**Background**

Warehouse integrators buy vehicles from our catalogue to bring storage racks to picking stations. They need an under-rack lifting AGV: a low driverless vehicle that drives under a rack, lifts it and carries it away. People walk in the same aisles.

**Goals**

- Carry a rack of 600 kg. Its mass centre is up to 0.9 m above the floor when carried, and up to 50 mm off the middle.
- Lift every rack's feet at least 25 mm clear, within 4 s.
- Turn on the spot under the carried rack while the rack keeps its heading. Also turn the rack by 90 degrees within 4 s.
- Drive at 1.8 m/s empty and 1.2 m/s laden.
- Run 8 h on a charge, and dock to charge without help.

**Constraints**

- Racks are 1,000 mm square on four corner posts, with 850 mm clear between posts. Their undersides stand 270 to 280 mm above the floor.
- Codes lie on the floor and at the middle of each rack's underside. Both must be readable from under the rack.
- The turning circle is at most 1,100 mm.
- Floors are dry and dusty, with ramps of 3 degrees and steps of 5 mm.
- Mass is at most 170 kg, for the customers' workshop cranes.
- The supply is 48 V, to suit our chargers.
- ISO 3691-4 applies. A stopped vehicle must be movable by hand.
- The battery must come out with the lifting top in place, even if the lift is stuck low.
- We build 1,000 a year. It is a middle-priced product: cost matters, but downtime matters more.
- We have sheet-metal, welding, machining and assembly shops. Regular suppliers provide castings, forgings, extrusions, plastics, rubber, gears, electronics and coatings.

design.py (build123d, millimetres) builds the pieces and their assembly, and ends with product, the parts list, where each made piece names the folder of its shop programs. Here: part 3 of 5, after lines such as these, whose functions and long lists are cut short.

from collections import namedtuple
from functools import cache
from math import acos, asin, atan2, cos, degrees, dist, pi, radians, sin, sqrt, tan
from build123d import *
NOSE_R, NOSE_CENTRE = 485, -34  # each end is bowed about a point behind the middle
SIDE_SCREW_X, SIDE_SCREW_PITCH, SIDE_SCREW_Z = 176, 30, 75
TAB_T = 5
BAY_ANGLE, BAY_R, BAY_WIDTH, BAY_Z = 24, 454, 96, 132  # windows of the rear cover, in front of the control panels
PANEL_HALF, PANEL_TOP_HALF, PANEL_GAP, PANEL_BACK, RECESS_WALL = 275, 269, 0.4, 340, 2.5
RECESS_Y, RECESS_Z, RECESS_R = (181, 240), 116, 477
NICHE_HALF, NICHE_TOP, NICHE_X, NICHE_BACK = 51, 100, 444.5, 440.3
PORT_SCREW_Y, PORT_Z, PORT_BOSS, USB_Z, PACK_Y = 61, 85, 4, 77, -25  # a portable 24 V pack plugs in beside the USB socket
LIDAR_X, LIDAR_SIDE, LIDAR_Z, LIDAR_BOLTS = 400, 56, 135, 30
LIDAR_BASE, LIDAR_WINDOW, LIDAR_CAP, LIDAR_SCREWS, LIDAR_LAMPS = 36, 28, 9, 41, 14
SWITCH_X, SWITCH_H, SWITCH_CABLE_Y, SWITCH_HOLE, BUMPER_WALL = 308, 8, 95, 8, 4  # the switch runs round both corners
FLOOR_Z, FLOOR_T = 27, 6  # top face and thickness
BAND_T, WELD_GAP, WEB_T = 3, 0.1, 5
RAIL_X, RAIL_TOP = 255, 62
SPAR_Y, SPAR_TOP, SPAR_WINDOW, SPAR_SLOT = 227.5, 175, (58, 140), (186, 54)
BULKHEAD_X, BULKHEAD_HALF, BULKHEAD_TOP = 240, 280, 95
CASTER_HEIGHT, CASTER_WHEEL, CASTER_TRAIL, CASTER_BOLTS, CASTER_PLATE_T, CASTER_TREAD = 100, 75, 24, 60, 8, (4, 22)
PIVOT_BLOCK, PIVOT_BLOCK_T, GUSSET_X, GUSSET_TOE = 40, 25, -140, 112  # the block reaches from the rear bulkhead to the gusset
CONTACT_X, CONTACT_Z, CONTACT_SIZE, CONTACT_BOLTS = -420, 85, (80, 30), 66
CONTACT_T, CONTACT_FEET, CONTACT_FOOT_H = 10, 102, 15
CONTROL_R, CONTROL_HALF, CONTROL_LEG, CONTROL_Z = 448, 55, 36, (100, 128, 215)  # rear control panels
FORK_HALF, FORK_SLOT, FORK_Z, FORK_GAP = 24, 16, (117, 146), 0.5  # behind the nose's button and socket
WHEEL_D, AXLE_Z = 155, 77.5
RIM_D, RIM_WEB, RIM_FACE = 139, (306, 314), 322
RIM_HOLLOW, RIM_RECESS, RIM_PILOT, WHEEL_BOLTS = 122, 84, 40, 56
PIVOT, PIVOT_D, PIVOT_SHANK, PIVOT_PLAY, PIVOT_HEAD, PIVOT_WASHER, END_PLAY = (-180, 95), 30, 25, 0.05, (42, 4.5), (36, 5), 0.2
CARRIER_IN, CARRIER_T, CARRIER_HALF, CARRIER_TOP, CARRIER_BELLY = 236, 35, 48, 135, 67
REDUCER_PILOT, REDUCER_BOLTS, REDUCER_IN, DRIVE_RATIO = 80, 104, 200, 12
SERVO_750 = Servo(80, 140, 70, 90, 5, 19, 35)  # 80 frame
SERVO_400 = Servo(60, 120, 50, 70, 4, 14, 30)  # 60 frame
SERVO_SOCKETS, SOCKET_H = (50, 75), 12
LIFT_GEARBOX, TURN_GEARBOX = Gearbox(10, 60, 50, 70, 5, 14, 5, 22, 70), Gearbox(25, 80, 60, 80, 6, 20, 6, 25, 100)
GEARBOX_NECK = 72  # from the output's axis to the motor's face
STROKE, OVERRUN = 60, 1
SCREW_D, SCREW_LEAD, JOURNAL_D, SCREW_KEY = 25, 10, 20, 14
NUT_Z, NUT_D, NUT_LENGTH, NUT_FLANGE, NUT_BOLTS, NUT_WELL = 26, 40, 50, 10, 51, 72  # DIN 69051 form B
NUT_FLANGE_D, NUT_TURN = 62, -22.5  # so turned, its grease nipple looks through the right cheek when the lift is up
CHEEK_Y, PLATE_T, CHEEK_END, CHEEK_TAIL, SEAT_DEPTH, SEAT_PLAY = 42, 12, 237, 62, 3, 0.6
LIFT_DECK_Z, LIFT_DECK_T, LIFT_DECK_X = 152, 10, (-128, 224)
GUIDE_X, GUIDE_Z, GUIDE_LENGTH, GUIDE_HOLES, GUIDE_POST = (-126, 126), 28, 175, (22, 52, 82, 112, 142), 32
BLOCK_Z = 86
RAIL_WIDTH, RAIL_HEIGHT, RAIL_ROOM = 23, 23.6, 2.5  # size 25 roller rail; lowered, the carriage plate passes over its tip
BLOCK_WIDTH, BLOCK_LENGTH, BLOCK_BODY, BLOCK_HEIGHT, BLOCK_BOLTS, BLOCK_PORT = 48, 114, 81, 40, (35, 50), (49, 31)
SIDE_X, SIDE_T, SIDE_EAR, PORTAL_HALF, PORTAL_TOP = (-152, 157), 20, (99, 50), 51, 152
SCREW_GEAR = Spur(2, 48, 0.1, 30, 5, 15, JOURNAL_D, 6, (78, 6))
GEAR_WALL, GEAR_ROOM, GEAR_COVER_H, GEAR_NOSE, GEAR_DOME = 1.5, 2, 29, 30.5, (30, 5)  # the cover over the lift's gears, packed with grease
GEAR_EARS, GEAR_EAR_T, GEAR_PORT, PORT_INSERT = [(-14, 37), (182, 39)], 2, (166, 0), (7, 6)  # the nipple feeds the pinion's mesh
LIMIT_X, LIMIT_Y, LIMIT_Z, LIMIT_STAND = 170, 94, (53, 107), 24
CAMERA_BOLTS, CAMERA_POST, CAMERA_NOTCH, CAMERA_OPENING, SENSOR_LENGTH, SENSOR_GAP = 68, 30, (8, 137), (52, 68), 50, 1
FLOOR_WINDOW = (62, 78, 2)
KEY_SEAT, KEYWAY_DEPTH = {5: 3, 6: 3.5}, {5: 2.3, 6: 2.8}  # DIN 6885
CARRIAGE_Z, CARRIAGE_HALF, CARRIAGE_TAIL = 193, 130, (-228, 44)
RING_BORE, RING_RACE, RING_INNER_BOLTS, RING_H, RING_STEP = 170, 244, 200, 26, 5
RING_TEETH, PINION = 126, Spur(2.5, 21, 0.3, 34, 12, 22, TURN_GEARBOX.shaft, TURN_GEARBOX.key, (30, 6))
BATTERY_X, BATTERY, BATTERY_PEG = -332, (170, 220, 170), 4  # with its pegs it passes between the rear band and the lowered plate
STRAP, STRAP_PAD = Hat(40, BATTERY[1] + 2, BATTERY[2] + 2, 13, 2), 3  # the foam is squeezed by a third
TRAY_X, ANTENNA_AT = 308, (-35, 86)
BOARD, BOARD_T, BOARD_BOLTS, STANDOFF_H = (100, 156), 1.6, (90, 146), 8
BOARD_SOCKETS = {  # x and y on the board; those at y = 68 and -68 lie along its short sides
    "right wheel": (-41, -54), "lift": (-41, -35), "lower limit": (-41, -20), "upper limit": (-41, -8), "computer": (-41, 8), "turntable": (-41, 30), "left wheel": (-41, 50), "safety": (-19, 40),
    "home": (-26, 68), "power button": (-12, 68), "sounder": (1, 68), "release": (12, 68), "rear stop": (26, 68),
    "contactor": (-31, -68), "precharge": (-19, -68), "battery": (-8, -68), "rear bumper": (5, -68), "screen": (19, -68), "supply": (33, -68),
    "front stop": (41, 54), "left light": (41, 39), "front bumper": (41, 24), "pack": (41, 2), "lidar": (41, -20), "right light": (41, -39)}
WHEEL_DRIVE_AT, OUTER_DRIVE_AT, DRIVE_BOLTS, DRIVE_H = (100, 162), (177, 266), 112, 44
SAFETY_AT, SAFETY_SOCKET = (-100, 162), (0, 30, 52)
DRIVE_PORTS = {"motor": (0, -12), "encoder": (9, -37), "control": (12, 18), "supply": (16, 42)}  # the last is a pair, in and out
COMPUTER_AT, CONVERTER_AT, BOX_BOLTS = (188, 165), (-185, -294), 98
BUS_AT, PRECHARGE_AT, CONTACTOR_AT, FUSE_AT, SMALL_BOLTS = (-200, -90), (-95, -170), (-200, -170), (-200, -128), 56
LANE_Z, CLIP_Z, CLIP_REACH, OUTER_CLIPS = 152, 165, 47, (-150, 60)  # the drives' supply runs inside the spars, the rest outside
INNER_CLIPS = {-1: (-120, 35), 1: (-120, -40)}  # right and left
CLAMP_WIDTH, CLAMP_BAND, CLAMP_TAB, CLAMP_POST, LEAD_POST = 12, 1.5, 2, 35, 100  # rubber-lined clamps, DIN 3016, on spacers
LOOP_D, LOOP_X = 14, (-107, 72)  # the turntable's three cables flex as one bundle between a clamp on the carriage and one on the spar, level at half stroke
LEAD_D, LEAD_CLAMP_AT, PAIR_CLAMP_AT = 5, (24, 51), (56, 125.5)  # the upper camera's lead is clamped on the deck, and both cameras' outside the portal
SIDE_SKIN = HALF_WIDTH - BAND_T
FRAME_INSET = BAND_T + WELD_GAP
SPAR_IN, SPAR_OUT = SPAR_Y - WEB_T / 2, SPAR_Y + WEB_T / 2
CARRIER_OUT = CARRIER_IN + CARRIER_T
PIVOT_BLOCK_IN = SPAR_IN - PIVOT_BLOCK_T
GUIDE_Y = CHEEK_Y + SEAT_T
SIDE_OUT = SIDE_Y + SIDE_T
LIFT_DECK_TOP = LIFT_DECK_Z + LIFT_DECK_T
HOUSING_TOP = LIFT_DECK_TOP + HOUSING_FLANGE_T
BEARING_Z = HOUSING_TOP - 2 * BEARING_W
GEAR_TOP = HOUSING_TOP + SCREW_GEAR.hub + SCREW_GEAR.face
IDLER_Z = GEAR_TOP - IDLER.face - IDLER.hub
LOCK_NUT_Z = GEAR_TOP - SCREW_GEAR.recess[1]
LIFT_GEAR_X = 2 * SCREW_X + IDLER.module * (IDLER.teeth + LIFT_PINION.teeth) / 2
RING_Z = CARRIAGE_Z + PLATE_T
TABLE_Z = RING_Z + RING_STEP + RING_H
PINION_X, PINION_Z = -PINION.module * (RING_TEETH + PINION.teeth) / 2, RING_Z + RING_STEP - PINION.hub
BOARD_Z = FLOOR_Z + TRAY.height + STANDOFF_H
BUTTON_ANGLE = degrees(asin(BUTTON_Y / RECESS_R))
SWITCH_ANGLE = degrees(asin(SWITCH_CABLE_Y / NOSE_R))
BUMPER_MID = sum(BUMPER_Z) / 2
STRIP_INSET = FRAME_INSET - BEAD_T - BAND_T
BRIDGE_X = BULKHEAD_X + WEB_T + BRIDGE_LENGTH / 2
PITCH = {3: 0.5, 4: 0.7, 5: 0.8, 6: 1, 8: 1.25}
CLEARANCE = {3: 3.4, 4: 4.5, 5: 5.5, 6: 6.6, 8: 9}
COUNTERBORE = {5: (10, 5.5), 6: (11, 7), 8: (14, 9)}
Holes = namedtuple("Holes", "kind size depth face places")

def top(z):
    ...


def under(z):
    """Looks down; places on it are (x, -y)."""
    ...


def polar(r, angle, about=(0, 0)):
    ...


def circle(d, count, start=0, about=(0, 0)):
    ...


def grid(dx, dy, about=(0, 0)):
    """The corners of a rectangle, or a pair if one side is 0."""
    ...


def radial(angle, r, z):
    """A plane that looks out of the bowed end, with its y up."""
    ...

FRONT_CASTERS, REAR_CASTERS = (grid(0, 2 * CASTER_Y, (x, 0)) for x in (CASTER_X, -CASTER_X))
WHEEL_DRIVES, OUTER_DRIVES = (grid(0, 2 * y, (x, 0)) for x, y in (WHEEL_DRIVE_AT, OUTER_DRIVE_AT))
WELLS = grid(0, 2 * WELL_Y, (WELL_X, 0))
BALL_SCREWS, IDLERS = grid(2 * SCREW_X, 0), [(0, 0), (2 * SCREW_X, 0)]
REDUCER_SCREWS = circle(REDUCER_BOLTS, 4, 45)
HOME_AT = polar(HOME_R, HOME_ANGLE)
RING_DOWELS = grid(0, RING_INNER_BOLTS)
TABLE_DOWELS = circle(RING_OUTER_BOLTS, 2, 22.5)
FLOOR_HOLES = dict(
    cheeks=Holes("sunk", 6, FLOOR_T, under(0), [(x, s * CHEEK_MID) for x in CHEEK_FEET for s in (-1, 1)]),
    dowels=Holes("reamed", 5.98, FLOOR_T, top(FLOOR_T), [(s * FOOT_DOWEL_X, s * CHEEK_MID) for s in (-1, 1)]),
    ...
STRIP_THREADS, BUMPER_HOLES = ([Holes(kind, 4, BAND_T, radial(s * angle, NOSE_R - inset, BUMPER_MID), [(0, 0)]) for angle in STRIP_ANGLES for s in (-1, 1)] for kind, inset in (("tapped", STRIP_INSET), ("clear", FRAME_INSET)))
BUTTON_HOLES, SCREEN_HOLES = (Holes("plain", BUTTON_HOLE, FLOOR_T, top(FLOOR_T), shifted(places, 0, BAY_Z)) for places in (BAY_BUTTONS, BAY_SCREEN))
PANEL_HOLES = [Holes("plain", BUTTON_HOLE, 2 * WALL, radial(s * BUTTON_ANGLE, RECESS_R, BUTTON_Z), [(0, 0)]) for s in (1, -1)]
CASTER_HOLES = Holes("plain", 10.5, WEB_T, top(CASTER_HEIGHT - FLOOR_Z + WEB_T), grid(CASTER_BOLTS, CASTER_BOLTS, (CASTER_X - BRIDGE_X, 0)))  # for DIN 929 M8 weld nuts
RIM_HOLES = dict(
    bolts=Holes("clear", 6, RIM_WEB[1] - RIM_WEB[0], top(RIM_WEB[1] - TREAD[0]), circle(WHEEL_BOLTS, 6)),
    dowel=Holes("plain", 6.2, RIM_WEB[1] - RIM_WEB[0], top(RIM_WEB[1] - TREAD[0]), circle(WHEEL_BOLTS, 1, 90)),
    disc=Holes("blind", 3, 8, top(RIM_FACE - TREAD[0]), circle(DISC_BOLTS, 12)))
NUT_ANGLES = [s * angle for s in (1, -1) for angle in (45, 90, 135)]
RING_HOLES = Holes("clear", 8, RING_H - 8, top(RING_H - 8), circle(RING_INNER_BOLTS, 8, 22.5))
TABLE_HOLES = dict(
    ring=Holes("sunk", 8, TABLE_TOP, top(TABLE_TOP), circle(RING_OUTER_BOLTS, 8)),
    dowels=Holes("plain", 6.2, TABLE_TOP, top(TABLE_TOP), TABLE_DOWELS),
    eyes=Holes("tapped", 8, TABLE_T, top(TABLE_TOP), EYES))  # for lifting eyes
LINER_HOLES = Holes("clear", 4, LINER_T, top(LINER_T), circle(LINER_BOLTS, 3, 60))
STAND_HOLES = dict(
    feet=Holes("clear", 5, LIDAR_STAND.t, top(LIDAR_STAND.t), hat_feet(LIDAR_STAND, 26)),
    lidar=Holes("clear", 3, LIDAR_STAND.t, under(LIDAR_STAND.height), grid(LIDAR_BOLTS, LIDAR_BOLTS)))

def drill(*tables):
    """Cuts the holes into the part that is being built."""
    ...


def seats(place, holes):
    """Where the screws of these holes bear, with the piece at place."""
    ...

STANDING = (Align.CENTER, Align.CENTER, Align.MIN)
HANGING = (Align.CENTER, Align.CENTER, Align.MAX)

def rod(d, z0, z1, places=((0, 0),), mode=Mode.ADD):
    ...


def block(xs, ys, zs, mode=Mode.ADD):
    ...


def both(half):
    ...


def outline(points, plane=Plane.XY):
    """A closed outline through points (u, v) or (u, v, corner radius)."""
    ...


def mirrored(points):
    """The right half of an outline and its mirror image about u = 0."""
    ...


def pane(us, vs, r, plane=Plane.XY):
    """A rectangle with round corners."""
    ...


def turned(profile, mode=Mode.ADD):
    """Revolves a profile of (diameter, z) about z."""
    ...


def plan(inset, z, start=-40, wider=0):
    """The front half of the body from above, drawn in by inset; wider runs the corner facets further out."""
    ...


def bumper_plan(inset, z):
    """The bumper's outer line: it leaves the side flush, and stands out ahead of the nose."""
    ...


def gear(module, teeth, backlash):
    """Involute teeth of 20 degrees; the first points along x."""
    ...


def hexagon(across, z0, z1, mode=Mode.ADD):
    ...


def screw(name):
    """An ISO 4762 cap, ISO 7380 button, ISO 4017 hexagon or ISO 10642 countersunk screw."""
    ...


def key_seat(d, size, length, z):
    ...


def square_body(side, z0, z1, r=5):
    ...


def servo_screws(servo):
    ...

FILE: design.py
def motor_face(servo, face, length):
    """The side of a gearbox that takes a servo: pilot, four threads, and room for the input."""
    with Locations(face):
        Cylinder(servo.pilot / 2, 4, align=HANGING, mode=Mode.SUBTRACT)
        Cylinder(servo.shaft / 2 + 6.1, length, align=HANGING, mode=Mode.SUBTRACT)
        Cylinder(servo.shaft / 2 + 12.5, 18, align=HANGING, mode=Mode.SUBTRACT)
    with Locations(face.location * Pos(servo.shaft / 2 + 3.5, 0, -11) * Rot(90, 0, 0), face.location * Pos(-servo.shaft / 2 - 3.5, 0, -11) * Rot(90, 0, 0)):
        Cylinder(3.8, servo.side + 2, mode=Mode.SUBTRACT)  # ways to the clamp screw
    drill(motor_threads(servo, face))


def motor_threads(servo, face):
    return Holes("tapped", servo.screw, 10, face, servo_screws(servo))


def clamp_seat(servo):
    return Plane((servo.shaft / 2 + 3.5, 5, 11), x_dir=(1, 0, 0), z_dir=(0, 1, 0))


def clamp_thread(servo):
    return Holes("tapped", 4, 16, clamp_seat(servo).offset(-5.75), [(0, 0)])


def gear_input(servo, length):
    """The clamping hub and sun shaft of a gearbox, on the motor's axis."""
    with BuildPart() as part:
        rod(servo.shaft + 12, 5, length)
        rod(servo.shaft + 24, 5, 17)
        rod(servo.shaft, 5, servo.reach + 1, mode=Mode.SUBTRACT)
        block((0, servo.shaft + 12), both(0.75), (5, 24), Mode.SUBTRACT)
        drill(clamp_thread(servo), Holes("clear", 4, 5, clamp_seat(servo), [(0, 0)]), Holes("plain", 7.5, 20, clamp_seat(servo).offset(20), [(0, 0)]))
    return part.part


REDUCER_NOSE = RIM_WEB[0] - 8
REDUCER_THREADS = [Holes("tapped", 8, 12, top(CARRIER_IN), REDUCER_SCREWS), motor_threads(SERVO_750, under(REDUCER_IN))]
OUTPUT_THREADS = [Holes("tapped", 6, 12, top(RIM_WEB[0]), RIM_HOLES["bolts"].places)]


def make_wheel_reducer():
    with BuildPart() as part:
        square_body(SERVO_750.side, REDUCER_IN, REDUCER_IN + 12)
        rod(REDUCER_PILOT, REDUCER_IN + 12, CARRIER_IN - 12)
        square_body(90, CARRIER_IN - 12, CARRIER_IN)
        turned([(0, CARRIER_IN), (REDUCER_PILOT - 0.04, CARRIER_IN), (REDUCER_PILOT - 0.04, REDUCER_NOSE - 1), (REDUCER_PILOT - 2, REDUCER_NOSE), (0, REDUCER_NOSE)])
        motor_face(SERVO_750, under(REDUCER_IN), 60)
        rod(70.1, REDUCER_IN + 55, REDUCER_NOSE, mode=Mode.SUBTRACT)
        rod(75.1, REDUCER_IN + 64.9, REDUCER_IN + 80.1, mode=Mode.SUBTRACT)
        drill(REDUCER_THREADS[0])
    return part.part


def make_wheel_output():
    """The planet carrier on its taper bearings, with the wheel's flange and spigot."""
    with BuildPart() as part:
        rod(70, REDUCER_IN + 55.5, RIM_WEB[0])
        rod(75, REDUCER_IN + 65, REDUCER_IN + 80)
        rod(RIM_PILOT - 0.03, RIM_WEB[0], RIM_WEB[0] + 6)
        drill(*OUTPUT_THREADS, Holes("reamed", 6, 9, top(RIM_WEB[0]), RIM_HOLES["dowel"].places))
    return part.part


def gear_threads(gearbox):
    return Holes("tapped", gearbox.screw, 12, top(0), circle(gearbox.bolts, 4, 45))


def gear_neck(gearbox):
    """The face that takes the motor."""
    return Plane((0, -GEARBOX_NECK, -gearbox.drop), x_dir=(1, 0, 0), z_dir=(0, -1, 0))


def input_length(gearbox):
    return GEARBOX_NECK - gearbox.shaft / 2 - 3.5

def gear_case(gearbox):
    """Planet stages under the face at z = 0, the bevel stage below them, and the motor's adapter toward -y."""
    half, neck = SERVO_400.side / 2, gear_neck(gearbox)
    with BuildPart() as part:
        square_body(gearbox.side, half - gearbox.drop, 0)
        square_body(2 * half, -half - gearbox.drop, half - gearbox.drop)
        extrude(pane(both(half), both(half), 5, neck), amount=-12)
        with Locations(neck):
            Cylinder(half - 3, GEARBOX_NECK, align=HANGING)
        rod(gearbox.pilot - 0.04, 0, 4)
        rod(gearbox.shaft + 6.1, -gearbox.drop - 5, 4, mode=Mode.SUBTRACT)
        rod(gearbox.shaft + 26.1, -12.6, -3.9, mode=Mode.SUBTRACT)
        drill(gear_threads(gearbox))
        motor_face(SERVO_400, neck, input_length(gearbox) + 1.5)
    return part.part


# Shoulder and end of each output shaft, from its gearbox's face; the end stays 1 below the washer.
LIFT_SHAFT = IDLER_Z - LIFT_DECK_Z, GEAR_TOP - LIFT_DECK_Z - 1
TURN_SHAFT = PINION_Z - CARRIAGE_Z, PINION_Z + PINION.hub + PINION.face - PINION.recess[1] - CARRIAGE_Z - 1


def end_thread(shaft):
    return Holes("tapped", 5, 14, top(shaft[1]), [(0, 0)])


def gear_output(gearbox, shaft):
    with BuildPart() as part:
        rod(gearbox.shaft + 6, -gearbox.drop - 4, shaft[0])
        rod(gearbox.shaft + 26, -12.5, -4)
        rod(gearbox.shaft, *shaft)
        key_seat(gearbox.shaft, gearbox.key, gearbox.key_length, sum(shaft) / 2)
        drill(end_thread(shaft))
    return part.part


def gear_key(gearbox, shaft):
    return Pos(gearbox.shaft / 2 - KEY_SEAT[gearbox.key], 0, sum(shaft) / 2)


CASTER_PLATE_HOLES = Holes("clear", 8, CASTER_PLATE_T, under(CASTER_HEIGHT - CASTER_PLATE_T), grid(CASTER_BOLTS, CASTER_BOLTS))
WELD_NUT = (-0.8, 5.7)


def make_weld_nut():
    """DIN 929 M8, its pilot in the sheet's hole."""
    with BuildPart() as part:
        hexagon(14, 0, WELD_NUT[1])
        rod(CASTER_HOLES.size - 0.1, WELD_NUT[0], 0)
        rod(8, *WELD_NUT, mode=Mode.SUBTRACT)
    return part.part


def make_caster_plate():
    with BuildPart() as part:
        square_body(CASTER_BOLTS + 20, CASTER_HEIGHT - CASTER_PLATE_T, CASTER_HEIGHT, 8)
        rod(30, CASTER_HEIGHT - 15, CASTER_HEIGHT - CASTER_PLATE_T)
        rod(44, CASTER_HEIGHT - 18, CASTER_HEIGHT - 15)
        drill(CASTER_PLATE_HOLES)
    return part.part


def make_caster_fork():
    """One leg, between the twin wheels, which roll against each other when it swivels."""
    r, (near, far) = CASTER_WHEEL / 2, CASTER_TREAD
    with BuildPart() as part:
        rod(62, CASTER_HEIGHT - 23, CASTER_HEIGHT - CASTER_PLATE_T - 0.05)
        leg = [(28, CASTER_HEIGHT - 22), (-30, CASTER_HEIGHT - 22), (-CASTER_TRAIL - 18, r - 15, 13), (-CASTER_TRAIL + 10, r - 15, 13)]
        extrude(outline(leg, Plane.XZ), amount=near - 0.1, both=True)
        with Locations(Plane.XZ.location * Pos(-CASTER_TRAIL, r)):
            Cylinder(7.5, 2 * far - 2)
        with Locations(*[Plane.XZ.offset(s * (far - 2)).location * Pos(-CASTER_TRAIL, r) for s in (-1, 1)]):
            Cylinder(11, 3)
        rod(30.1, CASTER_HEIGHT - 15, CASTER_HEIGHT, mode=Mode.SUBTRACT)
        rod(44.1, CASTER_HEIGHT - 18.05, CASTER_HEIGHT - 14.95, mode=Mode.SUBTRACT)
    return part.part


def make_caster_wheel():
    near, far = CASTER_TREAD
    with BuildPart() as part:
        turned([(15.1, near), (CASTER_WHEEL, near, 2), (CASTER_WHEEL, far, 2), (26, far), (26, far - 3.6), (15.1, far - 3.6)])
    return part.part


def rail_section(gap):
    half = RAIL_WIDTH / 2 + gap
    return mirrored([(half, 0), (half, 7), (half - 3, 10), (half - 3, 14 - gap), (half, 17 - gap), (half, RAIL_HEIGHT + gap)])


RAIL_HOLES = Holes("plain", 7, RAIL_HEIGHT - 9, top(RAIL_HEIGHT - 9), [(0, z) for z in GUIDE_HOLES])
BLOCK_THREADS = Holes("tapped", 6, 8, top(BLOCK_HEIGHT), grid(*BLOCK_BOLTS))
BLOCK_PORTS = {s: Holes("tapped", 6, 7, Plane((s * (BLOCK_WIDTH / 2 - 1), *BLOCK_PORT), x_dir=(0, 1, 0), z_dir=(s, 0, 0)), [(0, 0)]) for s in (-1, 1)}


def make_guide_rail():
    with BuildPart() as part:
        extrude(outline(rail_section(0), Plane.XZ), amount=GUIDE_LENGTH, dir=(0, 1, 0))
        drill(RAIL_HOLES)
        rod(11, RAIL_HOLES.depth, RAIL_HEIGHT, RAIL_HOLES.places, Mode.SUBTRACT)
    return part.part


def make_guide_block():
    with BuildPart() as part:
        block(both(BLOCK_WIDTH / 2), both(BLOCK_BODY / 2), (5.5, BLOCK_HEIGHT))
        block(both(BLOCK_WIDTH / 2 - 1), both(BLOCK_LENGTH / 2), (5.5, BLOCK_HEIGHT - 1))  # end caps and wipers
        extrude(outline(rail_section(0.04), Plane.XZ), amount=BLOCK_LENGTH, both=True, mode=Mode.SUBTRACT)
        drill(BLOCK_THREADS, *BLOCK_PORTS.values())
    return part.part


SCREW_TOP, SCREW_KEY_Z = GEAR_TOP + 0.5, (HOUSING_TOP + LOCK_NUT_Z) / 2


def make_ball_screw():
    with BuildPart() as part:
        turned([(0, NUT_Z), (SCREW_D - 2, NUT_Z), (SCREW_D, NUT_Z + 1), (SCREW_D, BEARING_Z), (JOURNAL_D, BEARING_Z), (JOURNAL_D, SCREW_TOP - 0.5), (JOURNAL_D - 1, SCREW_TOP), (0, SCREW_TOP)])
        key_seat(JOURNAL_D, SCREW_GEAR.key, SCREW_KEY, SCREW_KEY_Z)
    return part.part


NUT_HOLES = Holes("clear", 6, NUT_FLANGE, under(0), [polar(NUT_BOLTS / 2, angle) for angle in NUT_ANGLES])
NUT_PORT = Holes("tapped", 6, 7, Plane(Rot(0, 0, -NUT_TURN) * Pos(0, 0.5 - NUT_FLANGE_D / 2, NUT_FLANGE / 2) * Plane.XZ.location), [(0, 0)])


def make_ball_nut():
    with BuildPart() as part:
        rod(NUT_FLANGE_D, 0, NUT_FLANGE)
        block(both(24), both(40), (0, NUT_FLANGE), Mode.INTERSECT)
        rod(NUT_D, NUT_FLANGE, NUT_LENGTH)
        rod(SCREW_D + 0.06, 0, NUT_LENGTH, mode=Mode.SUBTRACT)
        drill(NUT_HOLES, NUT_PORT, Holes("plain", 9, 1, NUT_PORT.face.offset(1), [(0, 0)]))
    return part.part


def make_lock_nut():
    with BuildPart() as part:
        rod(32, 0, 6)
        rod(JOURNAL_D, 0, 6, mode=Mode.SUBTRACT)
        with PolarLocations(16, 4):
            Box(4, 4, 6, align=STANDING, mode=Mode.SUBTRACT)
    return part.part


def make_floor_cap():
    """Pushed up into the floor's well under a ball nut, until its barb springs out above the plate."""
    d, barb = NUT_WELL - 0.1, NUT_WELL + 1
    with BuildPart() as part:
        turned([(0, -1.5), (d + 6, -1.5), (d + 6, 0), (d, 0), (d, FLOOR_T), (barb, FLOOR_T), (d - 1, FLOOR_T + 2.5), (d - 2.4, FLOOR_T + 2.5), (d - 2.4, 0), (0, 0)])
    return part.part


LINER_THREADS = Holes("tapped", 4, 10, top(RING_H), LINER_HOLES.places)
RING_THREADS = Holes("tapped", 8, 20, top(RING_STEP + RING_H), TABLE_HOLES["ring"].places)


def race(gap):
    z = (RING_H + RING_STEP) / 2
    return [(RING_RACE + gap, z - 6 - gap), (RING_RACE + 10 + gap, z), (RING_RACE + gap, z + 6 + gap)]


def make_inner_ring():
    with BuildPart() as part:
        turned([(RING_BORE, 0), (RING_RACE, 0), *race(0), (RING_RACE, RING_H), (RING_BORE, RING_H)])
        drill(RING_HOLES, LINER_THREADS, Holes("reamed", 6, 8, under(0), RING_DOWELS))
        rod(COUNTERBORE[8][0], RING_HOLES.depth, RING_H, RING_HOLES.places, Mode.SUBTRACT)
    return part.part


def make_outer_ring():
    high = RING_STEP + RING_H
    with BuildPart() as part:
        extrude(top(RING_STEP) * gear(PINION.module, RING_TEETH, 0), amount=RING_H - 4, dir=(0, 0, 1))
        rod(PINION.module * (RING_TEETH - 6), high - 4, high)
        turned([(0, 0), (RING_RACE + 0.1, 0), *race(0.1), (RING_RACE + 0.1, high), (0, high)], Mode.SUBTRACT)
        drill(RING_THREADS, Holes("reamed", 6, 8, top(high), TABLE_DOWELS), Holes("plain", 10, 3, under(RING_STEP), [(HOME_AT[0], -HOME_AT[1])]))  # the last is the home mark
    return part.part


def make_proximity_sensor():
    """M8 barrel, its sensing face at z = 0."""
    with BuildPart() as part:
        rod(8, -SENSOR_LENGTH, 0)
    return part.part


def make_sensor_nut():
    with BuildPart() as part:
        hexagon(13, 0, 4)
        rod(8, 0, 4, mode=Mode.SUBTRACT)
    return part.part


def lugs(bolts, width, t):
    """Two screw lugs along y."""
    extrude(pane(both(width / 2), both(bolts / 2 + 5), 3), amount=t, dir=(0, 0, 1))
    rod(CLEARANCE[4], 0, t, grid(0, bolts), Mode.SUBTRACT)


def make_code_camera():
    with BuildPart() as part:
        lugs(CAMERA_BOLTS, 14, 4)
        square_body(40, 0, 16)
        turned([(0, 16), (42, 16), (42, 22), (24, 22), (20, 18), (14, 18), (14, 24), (0, 24)])  # ring light and lens
        block((19, 26), both(6), (3, 13))
    return part.part


def spacer(length, stud=8):
    """M4, male and female."""
    with BuildPart() as part:
        hexagon(7, 0, length)
        rod(4, -stud, 0)
        rod(4, length - 10, length, mode=Mode.SUBTRACT)
    return part.part


def make_floor_window():
    x, y, t = FLOOR_WINDOW
    with BuildPart() as part:
        extrude(pane(both(x / 2), both(y / 2), 3), amount=t, dir=(0, 0, 1))
    return part.part


def disc(d, height):
    with BuildPart() as part:
        rod(d, 0, height)
    return part.part


def make_servo_drive():
    with BuildPart() as part:
        lugs(DRIVE_BOLTS, 14, 3)
        block(both(32), both(50), (0, DRIVE_H - 8))
        with Locations(*[(x, y, 4) for x in both(32) for y in range(-40, 41, 8)]):  # cooling ribs
            Box(8, 4, DRIVE_H, align=STANDING, mode=Mode.SUBTRACT)
        for _, y in DRIVE_PORTS.values():
            block(both(24), (y - 7, y + 7), (0, DRIVE_H))
    return part.part


def make_safety_controller():
    x, y, high = SAFETY_SOCKET
    with BuildPart() as part:
        lugs(DRIVE_BOLTS, 14, 3)
        extrude(pane(both(30), both(50), 3), amount=high - 8, dir=(0, 0, 1))
        block((x - 18, x + 18), (y - 6, y + 6), (0, high))  # plug
    return part.part


def make_computer():
    with BuildPart() as part:
        lugs(BOX_BOLTS, 60, 3)
        block(both(48), both(43), (0, 45))
        for y in range(-36, 5, 8):
            block(both(48), (y - 2, y + 2), (39, 45), Mode.SUBTRACT)
        block(both(44), (16, 36), (45, 51))  # row of sockets
    return part.part


def make_converter():
    """Stands on its edge."""
    with BuildPart() as part:
        lugs(BOX_BOLTS, 14, 3)
        block(both(15), both(43), (0, 70))
        block(both(8), both(25), (70, 78))
    return part.part


def make_precharge_unit():
    with BuildPart() as part:
        lugs(SMALL_BOLTS, 26, 3)
        block(both(13), both(22), (0, 24))
        block(both(9), both(18), (24, 30))  # terminals
    return part.part


def make_contactor():
    with BuildPart() as part:
        lugs(SMALL_BOLTS, 20, 3)
        rod(44, 0, 52)
        rod(10, 52, 60, grid(0, 22))
        block((6, 16), both(6), (52, 58))  # socket of coil and mirror contact
    return part.part


def make_fuse_holder():
    with BuildPart() as part:
        lugs(SMALL_BOLTS, 26, 3)
        block(both(13), both(22), (0, 26))
        rod(10, 26, 32, grid(0, 30))
    return part.part


def make_bus_block():
    with BuildPart() as part:
        lugs(SMALL_BOLTS, 44, 3)
        block(both(22), both(22), (0, 24))
        block(both(20), both(20), (24, 30))  # shrouded terminals
    return part.part


def make_battery():
    x, y, z = BATTERY
    with BuildPart() as part:
        extrude(pane(both(x / 2), both(y / 2), 6), amount=z, dir=(0, 0, 1))
        chamfer(part.edges().group_by(Axis.Z)[-1], 3)
        rod(10, -BATTERY_PEG, 0, grid(0, 150))  # locating pegs
        block((34, 66), (-y / 2 - 14, 0), (120, 150))  # power and data plug
        block((-x / 2 - 12, 0), (-96, -80), (46, 70))  # charge plug
    return part.part


CONTACT_BLOCK_T, CONTACT_PADS = 21, grid(30, 0)


def make_contact_block():
    with BuildPart() as part:
        extrude(pane(both(CONTACT_SIZE[0] / 2), both(CONTACT_SIZE[1] / 2), 4), amount=CONTACT_BLOCK_T, dir=(0, 0, 1))
        rod(CLEARANCE[4], 0, CONTACT_BLOCK_T, grid(CONTACT_BOLTS, 0), Mode.SUBTRACT)
        rod(8, 10, CONTACT_BLOCK_T, grid(CONTACT_BOLTS, 0), Mode.SUBTRACT)
        rod(10, CONTACT_BLOCK_T - 14, CONTACT_BLOCK_T, CONTACT_PADS, Mode.SUBTRACT)
    return part.part


def make_contact_pad():
    with BuildPart() as part:
        extrude(pane(both(10), both(11), 2), amount=2, dir=(0, 0, 1))
        rod(10, -13, 0)
    return part.part


LIDAR_THREADS = Holes("tapped", 3, 7, under(0), STAND_HOLES["lidar"].places)


def make_lidar_base():
    with BuildPart() as part:
        square_body(LIDAR_SIDE, 0, LIDAR_BASE - 2, 4)
        chamfer(part.edges().group_by(Axis.Z)[-1], 1.5)
        square_body(LIDAR_SIDE - 8, LIDAR_BASE - 2, LIDAR_BASE, 4)
        rod(4, LIDAR_BASE - 1.5, LIDAR_BASE, grid(LIDAR_SCREWS, LIDAR_SCREWS), Mode.SUBTRACT)  # the window's sunk screws
        rod(3.2, LIDAR_BASE - 1.5, LIDAR_BASE - 0.3, grid(LIDAR_SCREWS, LIDAR_SCREWS))
        with Locations(*[(x, y, LIDAR_BASE - 5.5) for x, y in grid(LIDAR_LAMPS, LIDAR_SIDE)]):  # windows of its lamps
            Box(6, 2, 4, align=STANDING, mode=Mode.SUBTRACT)
        block((-LIDAR_SIDE / 2 - 6, 0), both(12), (4, 16))  # socket
        drill(LIDAR_THREADS)
    return part.part


def make_lidar_window():
    with BuildPart() as part:
        turned([(42, 0), (45, 0), (42, LIDAR_WINDOW), (39, LIDAR_WINDOW)])
    return part.part


def make_lidar_head():
    """The cap, and the mirror that turns under it."""
    with BuildPart() as part:
        turned([(0, -LIDAR_WINDOW), (30, -LIDAR_WINDOW), (30, -LIDAR_WINDOW + 3), (5, -LIDAR_WINDOW + 3), (5, 0), (42, 0), (42, LIDAR_CAP - 3), (36, LIDAR_CAP), (0, LIDAR_CAP)])
    return part.part


BARREL = 24  # 22 mm panel devices: panel face at z = 0


def panel_device(front):
    with BuildPart() as part:
        turned([(0, -BARREL), (22, -BARREL), (22, 0), *front])
    return part.part


def make_stop_button():
    return panel_device([(28, 0), (28, 3), (18, 3), (18, 6), (31, 6), (31, 15, 4), (0, 16)])


def make_power_button():
    return panel_device([(27, 0), (27, 3), (25, 4), (19, 4), (19, 3), (17, 3), (17, 5), (0, 5)])


def make_sounder():
    return panel_device([(29, 0), (29, 8, 2), (6, 8), (6, 5), (0, 5)])


def make_network_socket():
    with BuildPart() as part:
        add(panel_device([(27, 0), (27, 3), (25, 4), (25, 7), (21, 7), (21, 5), (0, 5)]))
        block(both(6), (-3, 4), (-8, 5), Mode.SUBTRACT)  # RJ45 mouth and latch
        block(both(3), (-6, 0), (-8, 5), Mode.SUBTRACT)
    return part.part


def make_screen():
    with BuildPart() as part:
        extrude(pane(both(38), both(29), 4), amount=10, dir=(0, 0, 1))
        block(both(31), both(22), (9, 10), Mode.SUBTRACT)
        rod(22, -BARREL, 0)
    return part.part


def make_panel_nut():
    with BuildPart() as part:
        hexagon(25, -4, 0)
        rod(22, -4, 0, mode=Mode.SUBTRACT)
    return part.part


def make_service_port():
    """A USB and a 24 V socket on their steel flange, whose front closes the flap's cradles and holds its magnet."""
    with BuildPart() as part:
        step, end = PORT_SCREW_Y - 4, PORT_SCREW_Y + 5
        section = mirrored([(step - 2, -2), (step - 2, -PORT_BOSS - 2), (end, -PORT_BOSS - 2), (end, -PORT_BOSS), (step, -PORT_BOSS), (step, 0)])
        extrude(outline(section, Plane.XZ), amount=15, both=True)
        mouth = USB_Z - PORT_Z
        block(both(9), (mouth - 5, mouth + 5), (-12, -2))
        extrude(pane(both(4.2), (mouth - 1.3, mouth + 1.3), 1.2), amount=6.2, dir=(0, 0, -1), mode=Mode.SUBTRACT)  # USB-C
        block((PACK_Y - 8, PACK_Y + 8), (mouth - 5, mouth + 5), (-12, -2))
        extrude(pane((PACK_Y - 5.5, PACK_Y + 5.5), (mouth - 3, mouth + 3), 1), amount=8, dir=(0, 0, -1), mode=Mode.SUBTRACT)  # 24 V
        rod(2, -9, -2, grid(5, 0, (PACK_Y, mouth)))
        rod(3.2, -PORT_BOSS - 2, 0, grid(2 * PORT_SCREW_Y, 0), Mode.SUBTRACT)
    return part.part


def bowed_strip(radii, half_angle, height):
    """A strip that follows the bowed end, about the bow's centre."""
    with BuildPart() as part:
        revolve(outline([(radii[0], -height / 2), (radii[1], -height / 2), (radii[1], height / 2), (radii[0], height / 2)], Plane.XZ.rotated((0, 0, -half_angle))), Axis.Z, 2 * half_angle)
    return part.part


def make_bumper_switch():
    """Fills the bumper's hollow from one side of the body to the other."""
    low = BUMPER_MID - SWITCH_H / 2
    with BuildPart() as part:
        extrude(bumper_plan(BUMPER_WALL + 0.5, low), amount=SWITCH_H, dir=(0, 0, 1))
        extrude(plan(STRIP_INSET - 0.03, low, start=RAIL_X), amount=SWITCH_H, dir=(0, 0, 1), mode=Mode.SUBTRACT)
        split(bisect_by=Plane.YZ.offset(SWITCH_X), keep=Keep.TOP)
    return part.part


def make_cable_clip():
    """A clip that holds the lanes of the harness side by side."""
    drop, end = LANE_Z - CLIP_Z, CLIP_REACH
    with BuildPart() as part:
        section = [(5, 0), (5, 3), (drop + 7, 3), (drop + 7, end, 2), (drop - 7, end, 2), (drop - 7, 0.5), (drop - 5, 0.5), (drop - 5, end - 2), (drop + 5, end - 2), (drop + 5, 0)]
        extrude(outline(section, Plane.YZ), amount=6, both=True)
        rod(CLEARANCE[4], 0, 3, mode=Mode.SUBTRACT)
    return part.part


def clamp_eye(d):
    """The middle of a cable clamp's eye, from the foot of its screw; the cables run along x."""
    return Pos(0, -d / 2 - 6, d / 2 + CLAMP_BAND)


def cable_clamp(d):
    eye = clamp_eye(d)
    with BuildPart() as part:
        block(both(CLAMP_WIDTH / 2 - 1), (eye.position.Y, 5), (0, CLAMP_TAB))
        with Locations(eye * Rot(0, 90, 0)):
            Cylinder(d / 2 + CLAMP_BAND, CLAMP_WIDTH)
            Cylinder(d / 2, CLAMP_WIDTH, mode=Mode.SUBTRACT)
        rod(CLEARANCE[4], 0, CLAMP_TAB, mode=Mode.SUBTRACT)
    return part.part


def grommet(hole, bore):
    """Pushed down through a web of the frame, which lies from z = 0 up, until its barb springs out."""
    barb, lip, far = hole + 2.4, hole + 6, WEB_T
    with BuildPart() as part:
        turned([(bore, -3, 0.8), (hole - 1, -3), (barb, 0), (hole, 0), (hole, far), (lip, far), (lip, far + 2, 1), (bore, far + 2, 0.8)])
    return part.part


def make_cable_bush():
    """Pushed into the bumper rail from inside, at z = 0."""
    with BuildPart() as part:
        turned([(4, -1.5), (12, -1.5), (12, 0), (SWITCH_HOLE + 0.2, 0), (SWITCH_HOLE + 0.2, BAND_T - 0.5), (4, BAND_T - 0.5)])
    return part.part


def make_strap_pad():
    with BuildPart() as part:
        Box(STRAP.length, STRAP.inside - 30, STRAP_PAD, align=HANGING)
    return part.part


def make_antenna():
    with BuildPart() as part:
        turned([(0, -8), (6.35, -8), (6.35, 0), (12, 0), (12, 10), (9, 14), (8, 70, 3), (0, 70)])
    return part.part


def make_antenna_nut():
    with BuildPart() as part:
        hexagon(8, 0, 2)
        rod(6.35, 0, 2, mode=Mode.SUBTRACT)
    return part.part


# ================================================================ places
def on_flank(side, y, x, z):
    """A place at (x, side * y, z) that looks outward, with its y up."""
    return Plane((x, side * y, z), x_dir=(-side, 0, 0), z_dir=(0, side, 0)).location


HERE, ABOUT, FLIP = Pos(), Rot(0, 0, 180), Rot(180, 0, 0)
HALVES = (HERE, ABOUT)  # front and rear, or right and left
AXLES = [half * Pos(0, 0, AXLE_Z) * Plane.XZ.location for half in HALVES]
PIVOTS = [on_flank(side, 0, *PIVOT) for side in (-1, 1)]
CARRIERS = [Plane.XZ.offset(y).location for y in (CARRIER_IN, -CARRIER_OUT)]
PIVOT_BLOCKS = [Plane.XZ.offset(y).location * Pos(*PIVOT) for y in (PIVOT_BLOCK_IN, -SPAR_IN)]
GUSSETS = [Plane((GUSSET_X + (1 - side) * WEB_T / 2, 0, 0), x_dir=(0, side, 0), z_dir=(side, 0, 0)).location for side in (-1, 1)]
CASTER_BRIDGES = [Pos(BRIDGE_X, y, FLOOR_Z) for _, y in FRONT_CASTERS]
CASTER_SEATS = [Pos(*at, CASTER_HEIGHT) * half for at, half in zip(REAR_CASTERS, HALVES)]
TABS = [half * Plane.XZ.offset(SIDE_SKIN - TAB_T).location * Pos(s * SIDE_SCREW_X, 0, 0) for half in HALVES for s in (-1, 1)]
FLOOR_AT, LIFT_DECK_AT, CARRIAGE_AT = Pos(0, 0, FLOOR_Z - FLOOR_T), Pos(0, 0, LIFT_DECK_Z), Pos(0, 0, CARRIAGE_Z)
RING_AT, TABLE_AT, LINER_AT = Pos(0, 0, RING_Z), Pos(0, 0, TABLE_Z), Pos(0, 0, RING_Z + RING_H)
LIFT_GEAR_AT, TURN_GEAR_AT = Pos(LIFT_GEAR_X, 0, LIFT_DECK_Z), Pos(PINION_X, 0, CARRIAGE_Z) * ABOUT
WHEEL_MOTORS = [axle * Pos(0, 0, REDUCER_IN) for axle in AXLES]
LIFT_MOTOR, TURN_MOTOR = (at * gear_neck(gearbox).location * Rot(0, 180, 0) for at, gearbox in ((LIFT_GEAR_AT, LIFT_GEARBOX), (TURN_GEAR_AT, TURN_GEARBOX)))
SHAFT_ENDS = [LIFT_GEAR_AT * Pos(0, 0, LIFT_SHAFT[1] + 1), TURN_GEAR_AT * Pos(0, 0, TURN_SHAFT[1] + 1)]
CAMERAS = [Pos(0, 0, LIFT_DECK_TOP + CAMERA_POST), LIFT_DECK_AT * Rot(0, 0, 90) * FLIP]
SENSOR_STAND = Plane.YZ.offset(LIMIT_X).location * Pos(LIMIT_Y, 0, 0)
SENSORS = [Pos(SIDE_X[1] + SENSOR_GAP, LIMIT_Y, z) * Rot(0, -90, 0) for z in LIMIT_Z] + [Pos(*HOME_AT, RING_Z + RING_STEP - SENSOR_GAP)]
CONTACT_AT = Plane((CONTACT_X, 0, 0), x_dir=(0, -1, 0), z_dir=(-1, 0, 0)).location
CONTACT_BLOCK = CONTACT_AT * Pos(0, CONTACT_Z, CONTACT_T)
PORT_AT = Plane.YZ.offset(NICHE_BACK).location * Pos(0, PORT_Z, 0)
NOSE_DEVICES = [holes.face.location for holes in PANEL_HOLES]
COVER_POSTS = [Pos(*at, FLOOR_Z) for at in WELLS]
BUTTON_PANEL, SCREEN_PANEL = (ABOUT * radial(s * BAY_ANGLE, CONTROL_R - FLOOR_T, 0).location for s in (-1, 1))
REAR_DEVICES = seats(BUTTON_PANEL, BUTTON_HOLES) + seats(SCREEN_PANEL, SCREEN_HOLES)
TRAY_AT, STAND_AT, BATTERY_AT = (Pos(x, 0, FLOOR_Z) for x in (TRAY_X, LIDAR_X, BATTERY_X))
BOARD_AT = Pos(TRAY_X, 0, BOARD_Z)
DRIVES = [Pos(*at, FLOOR_Z) * Rot(0, 0, angle) for at, angle in zip(WHEEL_DRIVES + OUTER_DRIVES, (180, 0, -90, -90))]  # right wheel, left wheel, lift, turntable
SPARS = [Plane.XZ.offset(s * SPAR_Y - WEB_T / 2).location for s in (1, -1)]
BULKHEADS = [half * Plane.YZ.offset(BULKHEAD_X).location for half in HALVES]
FORKS = [radial(s * BUTTON_ANGLE, RECESS_R - RECESS_WALL - FORK_GAP - FLOOR_T, 0).location for s in (1, -1)]
CHEEKS = [half * Plane.XZ.offset(CHEEK_Y).location for half in HALVES]
SIDE_PLATES = [half * Plane.XZ.offset(-SIDE_OUT).location for half in (ABOUT, HERE)]
CABLE_BUSHES = [half * radial(SWITCH_ANGLE, NOSE_R - FRAME_INSET - BAND_T, BUMPER_MID).location for half in HALVES]
WELD_NUTS = [at for bridge in CASTER_BRIDGES for at in seats(bridge, CASTER_HOLES)]
CLIPS = [on_flank(side, y, x, CLIP_Z) for side in (-1, 1) for y, xs in ((SPAR_OUT, OUTER_CLIPS), (-SPAR_IN, INNER_CLIPS[-side])) for x in xs]
GUIDES = [(side, x) for side in (-1, 1) for x in GUIDE_X]
GUIDE_RAILS = [on_flank(side, GUIDE_Y, x, GUIDE_Z) for side, x in GUIDES]
GUIDE_BLOCKS = [on_flank(side, GUIDE_Y, x, BLOCK_Z) for side, x in GUIDES]
CROSS_WEBS = [Plane((x + PLATE_T / 2, 0, 0), x_dir=(0, 0, 1), z_dir=(-1, 0, 0)).location for x in GUIDE_X]
BALL_NUTS = [Pos(*at, NUT_Z) * Rot(0, 0, NUT_TURN) for at in BALL_SCREWS]
GEAR_COVER_AT = Pos(0, 0, LIFT_DECK_TOP)
NIPPLES = [GEAR_COVER_AT * Pos(*GEAR_PORT, GEAR_COVER_H + GEAR_DOME[1]), *[nut * NUT_PORT.face.location for nut in BALL_NUTS],
           *[at * BLOCK_PORTS[-side if x > 0 else side].face.location for at, (side, x) in zip(GUIDE_BLOCKS, GUIDES)]]
CLAMP_POSTS = [on_flank(1, SIDE_OUT, LOOP_X[0], CLIP_Z - STROKE / 2), on_flank(-1, -SPAR_IN, LOOP_X[1], CLIP_Z), Pos(*LEAD_CLAMP_AT, LIFT_DECK_TOP) * Rot(0, 0, 90)]
*LOOP_CLAMPS, LEAD_CLAMP = (post * Pos(0, 0, CLAMP_POST) for post in CLAMP_POSTS)
PAIR_CLAMP = Pos(*PAIR_CLAMP_AT, FLOOR_Z + LEAD_POST) * ABOUT
BUMPER_SCREWS = [half * holes.face.location * Pos(0, 0, -BAND_T) * FLIP for half in HALVES for holes in BUMPER_HOLES]


def at_height(places, z):
    return [Pos(*at, z) for at in places]


def moved_out(places, z):
    return [place * Pos(0, 0, z) for place in places]


def all_seats(places, holes):
    return [at for place in places for at in seats(place, holes)]


def motor_seats(place, servo):
    return [place * Pos(*at, -8) * FLIP for at in servo_screws(servo)]


def floor_seats(name, grip):
    return [at * Pos(0, 0, grip) for at in seats(FLOOR_AT, FLOOR_HOLES[name])]

# Every machine screw carries a dry locking patch.
SCREWS = {
    "Caster screw": "ISO4762 M8x20", "Tab screw": "ISO4762 M3x8", "Cover screw": "ISO7380 M5x8", "Deck screw": "ISO7380 M5x12", "Cover post screw": "ISO10642 M5x16",
    "Reducer screw": "ISO4762 M8x45", "Wheel motor screw": "ISO4762 M5x16", "Pivot screw": "ISO10642 M8x20", "Wheel screw": "ISO4762 M6x16", "Disc screw": "ISO10642 M3x10",
    "Floor screw": "ISO4762 M4x8", "Bracket screw": "ISO4762 M5x8", "Cheek screw": "ISO10642 M6x20", "Lift deck screw": "ISO4762 M6x20", "Rail screw": "ISO4762 M6x40",
    "Block screw": "ISO4762 M6x16", "Yoke screw": "ISO4762 M8x35", "Nut screw": "ISO7380 M6x20", "Cap screw": "ISO10642 M5x20", "Lift gearbox screw": "ISO4762 M5x20",
    "Small motor screw": "ISO4762 M4x16", "End screw": "ISO7380 M5x12", "Camera screw": "ISO4762 M4x12", "Carriage screw": "ISO10642 M8x30", "Turn gearbox screw": "ISO4762 M6x16",
    "Ring screw": "ISO4762 M8x30", "Plate screw": "ISO10642 M8x30", "Liner screw": "ISO7380 M4x8", "Board screw": "ISO4762 M3x8", "Lidar screw": "ISO4762 M3x8",
    "Contact screw": "ISO4762 M4x16", "Clamp screw": "ISO4762 M4x12", "Shroud screw": "ISO10642 M4x12", "Clip screw": "ISO4762 M4x8",
    "Web screw": "ISO10642 M6x25", "Seat screw": "ISO4762 M8x35", "Contact plate screw": "ISO4762 M5x20", "Rail tip screw": "ISO4762 M6x25", "Bumper screw": "ISO4762 M4x8",
    "Gear cover screw": "ISO7380 M4x8"}


def screws(name, places):
    return each(screw(SCREWS[name]), places)


def each(piece, places):
    return [place * piece for place in places]


# ================================================================ words of the product
def copies(name, first, last=None):
    """Copies 1 to first of a piece, or first to last."""
    return [f"{name}-{k}" for k in (range(first, last + 1) if last else range(1, first + 1))]


def share(name, k, count):
    """The k-th lot (from 1) of count copies."""
    return copies(name, (k - 1) * count + 1, k * count)


def made(name, material, finish, **more):
    return {name: dict(folder=name.lower().replace(" ", "_"), material=material, finish=finish, **more)}


def bought(name, what, finish, grams, material="steel", **more):
    return {name: dict(bought=what, finish=finish, material=material, grams=grams, **more)}


def thread(male, d, pitch, z0, z1):
    return [{"male": male, "d": d, "pitch": pitch, "from": [0, 0, z0], "to": [0, 0, z1]}]


def tapped(*tables):
    return [{"male": False, "d": h.size, "pitch": 1 if h.kind == "fine" else PITCH[h.size], "from": list(h.face.from_local_coords((*at, 0))), "to": list(h.face.from_local_coords((*at, -h.depth)))} for h in tables for at in h.places]


def bought_spacer(name, length, grams, stud=8):
    return bought(name, f"hexagon spacer M4 x {length}, male and female", "zinc steel", grams, threads=thread(True, 4, PITCH[4], 0, -stud) + thread(False, 4, PITCH[4], length, length - 10))


def put(names, way, travel):
    return {"put": [names] if isinstance(names, str) else names, "from": list(way), "travel": travel}


def group(name, first, *steps):
    return {"group": name, "steps": [{"put": first}, *steps]}


def outward(place):
    return Plane(place).z_dir


def hinge(name, on, moves, at, axis, **more):
    return dict(name=name, type="hinge", on=on, moves=moves, at=list(at), axis=list(axis), **more)


UP, DOWN, AHEAD, BEHIND, LEFT, RIGHT = (0, 0, 1), (0, 0, -1), (1, 0, 0), (-1, 0, 0), (0, 1, 0), (0, -1, 0)
SIDES = ((1, "right", RIGHT, LEFT), (2, "left", LEFT, RIGHT))


def caster(k):
    return [f"Caster plate-{k}", f"Caster fork-{k}", *share("Caster wheel", k, 2)]


def drive_unit(k, side, out, inward):
    """Bench assembly of one rocker with its drive, and its way into the frame."""
    return [
        group(f"{side} drive", [f"Drive carrier-{k}"],
              put(f"Bush-{2 * k - 1}", inward, 20), put(f"Bush-{2 * k}", out, 20), put(f"Stop pin-{k}", inward, 40),
              put(f"Caster seat-{k}", DOWN, 20), put(share("Seat screw", k, 3), UP, 40),
              put([f"Wheel reducer-{k}", f"Wheel output-{k}", f"Wheel input-{k}"], inward, 90),
              put(share("Reducer screw", k, 4), out, 50),
              put([f"Wheel motor-{k}", f"Wheel rotor-{k}"], inward, 45),
              put(share("Wheel motor screw", k, 4), inward, 150),
              put(f"Clamp screw-{k}", UP, 50),
              put(f"Dowel-{k}", out, 20),
              put(f"Pivot pin-{k}", out, 100), put(f"Thrust washer-{k}", inward, 60)),
        put(f"@{side} drive", out, 290),
        put(f"Pivot washer-{k}", inward, 10), put(f"Pivot screw-{k}", inward, 25)]


def lift_screw(k):
    """One ball screw with its bearings and its gear, built onto the lift deck."""
    return [
        put(f"Bearing housing-{k}", UP, 35),
        *[put([f"Bearing outer-{n}", f"Bearing inner-{n}"], UP, 35) for n in (2 * k - 1, 2 * k)],
        put(f"Bearing cap-{k}", UP, 10), put(share("Cap screw", k, 4), UP, 25),
        put(f"@nut and yoke {k}", DOWN, 80), put(f"Screw key-{k}", AHEAD, 8), put(f"Screw gear-{k}", UP, 30), put(f"Lock nut-{k}", UP, 10)]


def wheel(k, side, out):
    return [
        put(f"Arch-{k}", UP, 200),
        group(f"{side} wheel", [f"Wheel rim-{k}"], {"put": [f"Tyre-{k}"], "in_place": "poured"}),  # the tyre is injection moulded onto the primed rim
        put(f"@{side} wheel", out, 60),
        put(share("Wheel screw", k, 6), out, 30),
        put(f"Wheel disc-{k}", out, 10),
        put(share("Disc screw", k, 12), out, 15)]


def bumper(k, out, inward):
    """The switch is stuck to the clamp strip, and the bumper's lips are spread over both."""
    return [
        group(f"strip {k}", [f"Clamp strip-{k}"], put(f"Bumper switch-{k}", out, 170)),
        group(f"bumper {k}", [f"Bumper-{k}"], put(f"@strip {k}", inward, 210)),
        put(f"@bumper {k}", out, 200)]


def panel_devices(names, places, first_nut):
    return [step for k, (name, place) in enumerate(zip(names, places)) for step in (put(name, outward(place), 30), put(f"Panel nut-{first_nut + k}", -outward(place), 26))]


# ================================================================ harness
RED, DARK, ORANGE_LEAD, GREEN_LEAD, GREY_LEAD, BLUE_LEAD = (f"{colour} rubber" for colour in ("#c02018", "#18181a", "#e87010", "#2c8a3c", "#8a8d90", "#2458b0"))
to = dict  # a corner of a cable's way: what changes from the corner before


def run(d, body, *way):
    """The points of a cable that lies on one body along these corners, bent at 3.5 diameters."""
    corners = []
    for step in way:
        corners.append(Vector(*[step.get(k, v) for k, v in zip("xyz", corners[-1])]) if isinstance(step, dict) else Vector(*step))
    ways = [(b - a).normalized() for a, b in zip(corners, corners[1:])]
    through = [(corners[0], ways[0])]
    for corner, before, after in zip(corners[1:], ways, ways[1:]):
        reach = 3.5 * d * tan(radians(before.get_angle(after)) / 2)
        through += [(corner - before * reach, before), (corner + after * reach, after)]
    through.append((corners[-1], ways[-1]))
    return [[body, [round(v, 2) for v in at], [round(v, 4) for v in along]] for at, along in through]


def cable(d, finish, *way, after=()):
    """A cable on the frame; after is the run on a moving body, from whose end it hangs free."""
    return {"d": d, "finish": finish, "through": [*after, *run(d, "frame", *way)]}


def clamped(clamp, d, *aside):
    """Where a cable enters and leaves a clamp, so far from the middle of its eye."""
    return sorted(tuple(round(v, 2) for v in (clamp * clamp_eye(d) * Pos(x, 0, 0)).position + Vector(*aside)) for x in both(CLAMP_WIDTH / 2))


def loop(y, z):
    """A cable's place in the turntable's bundle: its way through the carriage's clamp, and through the frame's. Between them it bends at 100 or more."""
    return [clamped(clamp, LOOP_D, 0, y, z) for clamp in LOOP_CLAMPS]


def rise(socket, z):
    return socket, to(z=z)


def drop(socket, z):
    return (socket[0], socket[1], z), socket


def board(name):
    x, y = BOARD_SOCKETS[name]
    return TRAY_X + x, y, BOARD_Z + BOARD_T


def drive(k, port, hand=1):
    """A terminal of a servo drive; hand chooses one of a pair."""
    x, y = DRIVE_PORTS[port]
    return tuple((DRIVES[k] * Pos(hand * x, y, DRIVE_H)).position)


def terminal(unit, x, y, height):
    return unit[0] + x, unit[1] + y, FLOOR_Z + height


def battery_plug(x, z):
    return BATTERY_X + x, -BATTERY[1] / 2 - 14, FLOOR_Z + z


def servo_socket(motor, servo, k, aside=0):
    """The top of a motor's power or encoder plug, or with aside, its side."""
    return tuple((motor * Pos(12 * aside, servo.side / 2 + SOCKET_H / (1 + abs(aside)), -SERVO_SOCKETS[k])).position)


def tail(device, straight=16):
    """The way into the back of a panel device."""
    return tuple((device * Pos(0, 0, -BARREL - straight)).position), tuple((device * Pos(0, 0, -BARREL)).position)


def nose_point(angle, r, z, half=HERE):
    return tuple((half * radial(angle, r, z).location).position)


def bumper_lead(half):
    return [nose_point(SWITCH_ANGLE, NOSE_R - FRAME_INSET - inward, BUMPER_MID, half) for inward in (17, STRIP_INSET - FRAME_INSET)]


def lane(name, side, y):
    """From a socket of the board into one of the lanes along a spar."""
    return *rise(board(name), LANE_Z), to(y=side * y)


def power_cables():
    pad_y, pad_x = -CONTACT_SIZE[0] / 2, CONTACT_X - CONTACT_T - 6
    right, left = drive(0, "supply"), drive(1, "supply", -1)
    return [
        cable(7, RED, battery_plug(60, 143), to(y=-156), to(x=-215, y=-150), *drop(terminal(FUSE_AT, -15, 0, 32), 130)),
        cable(7, RED, *rise(terminal(FUSE_AT, 15, 0, 32), 113), *drop(terminal(CONTACTOR_AT, -11, 0, 60), 113)),
        cable(7, RED, *rise(terminal(CONTACTOR_AT, 11, 0, 60), 128), *drop(terminal(BUS_AT, 12, -12, 30), 128)),
        cable(7, DARK, battery_plug(60, 126), to(y=-151), to(x=-234, z=122), *drop(terminal(BUS_AT, -12, -12, 30), 110)),
        *[cable(2.5, RED, *rise(terminal(PRECHARGE_AT, -x, -4, 30), z), to(x=CONTACTOR_AT[0] + x, y=CONTACTOR_AT[1] - 16), to(z=FLOOR_Z + 56), terminal(CONTACTOR_AT, x, -5, 56)) for x, z in ((11, 118), (-11, 124))],
        cable(8, DARK, *rise(terminal(BUS_AT, 12, 12, 30), 138), to(y=right[1], z=LANE_Z), *drop(right, LANE_Z)),
        cable(8, DARK, *rise(terminal(BUS_AT, -12, 12, 30), 105), to(x=-233, y=-32), to(y=110), to(y=left[1], z=LANE_Z), *drop(left, LANE_Z)),
        *[cable(8, DARK, *rise(drive(k, "supply", hand), z), *drop(drive(k + 2, "supply", hand), z)) for k, hand, z in ((0, -1, 130), (1, 1, 114))],
        cable(5, DARK, battery_plug(48, 143), to(y=CONVERTER_AT[1]), *drop(terminal(CONVERTER_AT, 15, 0, 78), FLOOR_Z + 143)),
        cable(5, RED, *lane("supply", -1, 262), to(x=-182), *drop(terminal(CONVERTER_AT, -15, 0, 78), LANE_Z)),
        *[cable(4.5, finish, (pad_x, pad_y, z), to(y=pad_y - 12), to(x=BATTERY_X - BATTERY[0] / 2 - 6, y=-70), to(y=-80)) for finish, z in ((RED, CONTACT_Z + 6), (DARK, CONTACT_Z - 6))]]


def motor_cables():
    """Power and brake in one cable, the encoder in another. Each moving motor's pair lies in a free loop, and is of drag chain quality."""
    cables = []
    for k, (motor, body) in enumerate(zip(WHEEL_MOTORS, ("right carrier", "left carrier"))):
        for n, (d, finish, port, z) in enumerate(((12, ORANGE_LEAD, "motor", 174), (5, GREEN_LEAD, "encoder", 158))):
            cables.append(cable(d, finish, *rise(servo_socket(motor, SERVO_750, n), z), *drop(drive(k, port), z)))
            for point in cables[-1]["through"][:2]:
                point[0] = body
    for n, (d, finish, port, aside) in enumerate(((9, ORANGE_LEAD, "motor", -2.5), (5, GREEN_LEAD, "encoder", 4.5))):
        start, end = servo_socket(LIFT_MOTOR, SERVO_400, n, -1), drive(2, port)
        way = [to(x=223), to(y=-237), to(x=end[0])] if n else [to(x=237), to(y=end[1])]
        cables.append(cable(d, finish, start, *way, *drop(end, start[2])))
        start, end, (moving, fixed) = servo_socket(TURN_MOTOR, SERVO_400, n, 1), drive(3, port), loop(aside, 0)
        carried = run(d, "carriage", start, to(x=start[0] + 17.5), (moving[0][0] - 17.5, *moving[0][1:]), moving[1])
        cables.append(cable(d, finish, fixed[0], to(x=88), to(x=end[0], z=134), *drop(end, 134), after=carried))
    return cables
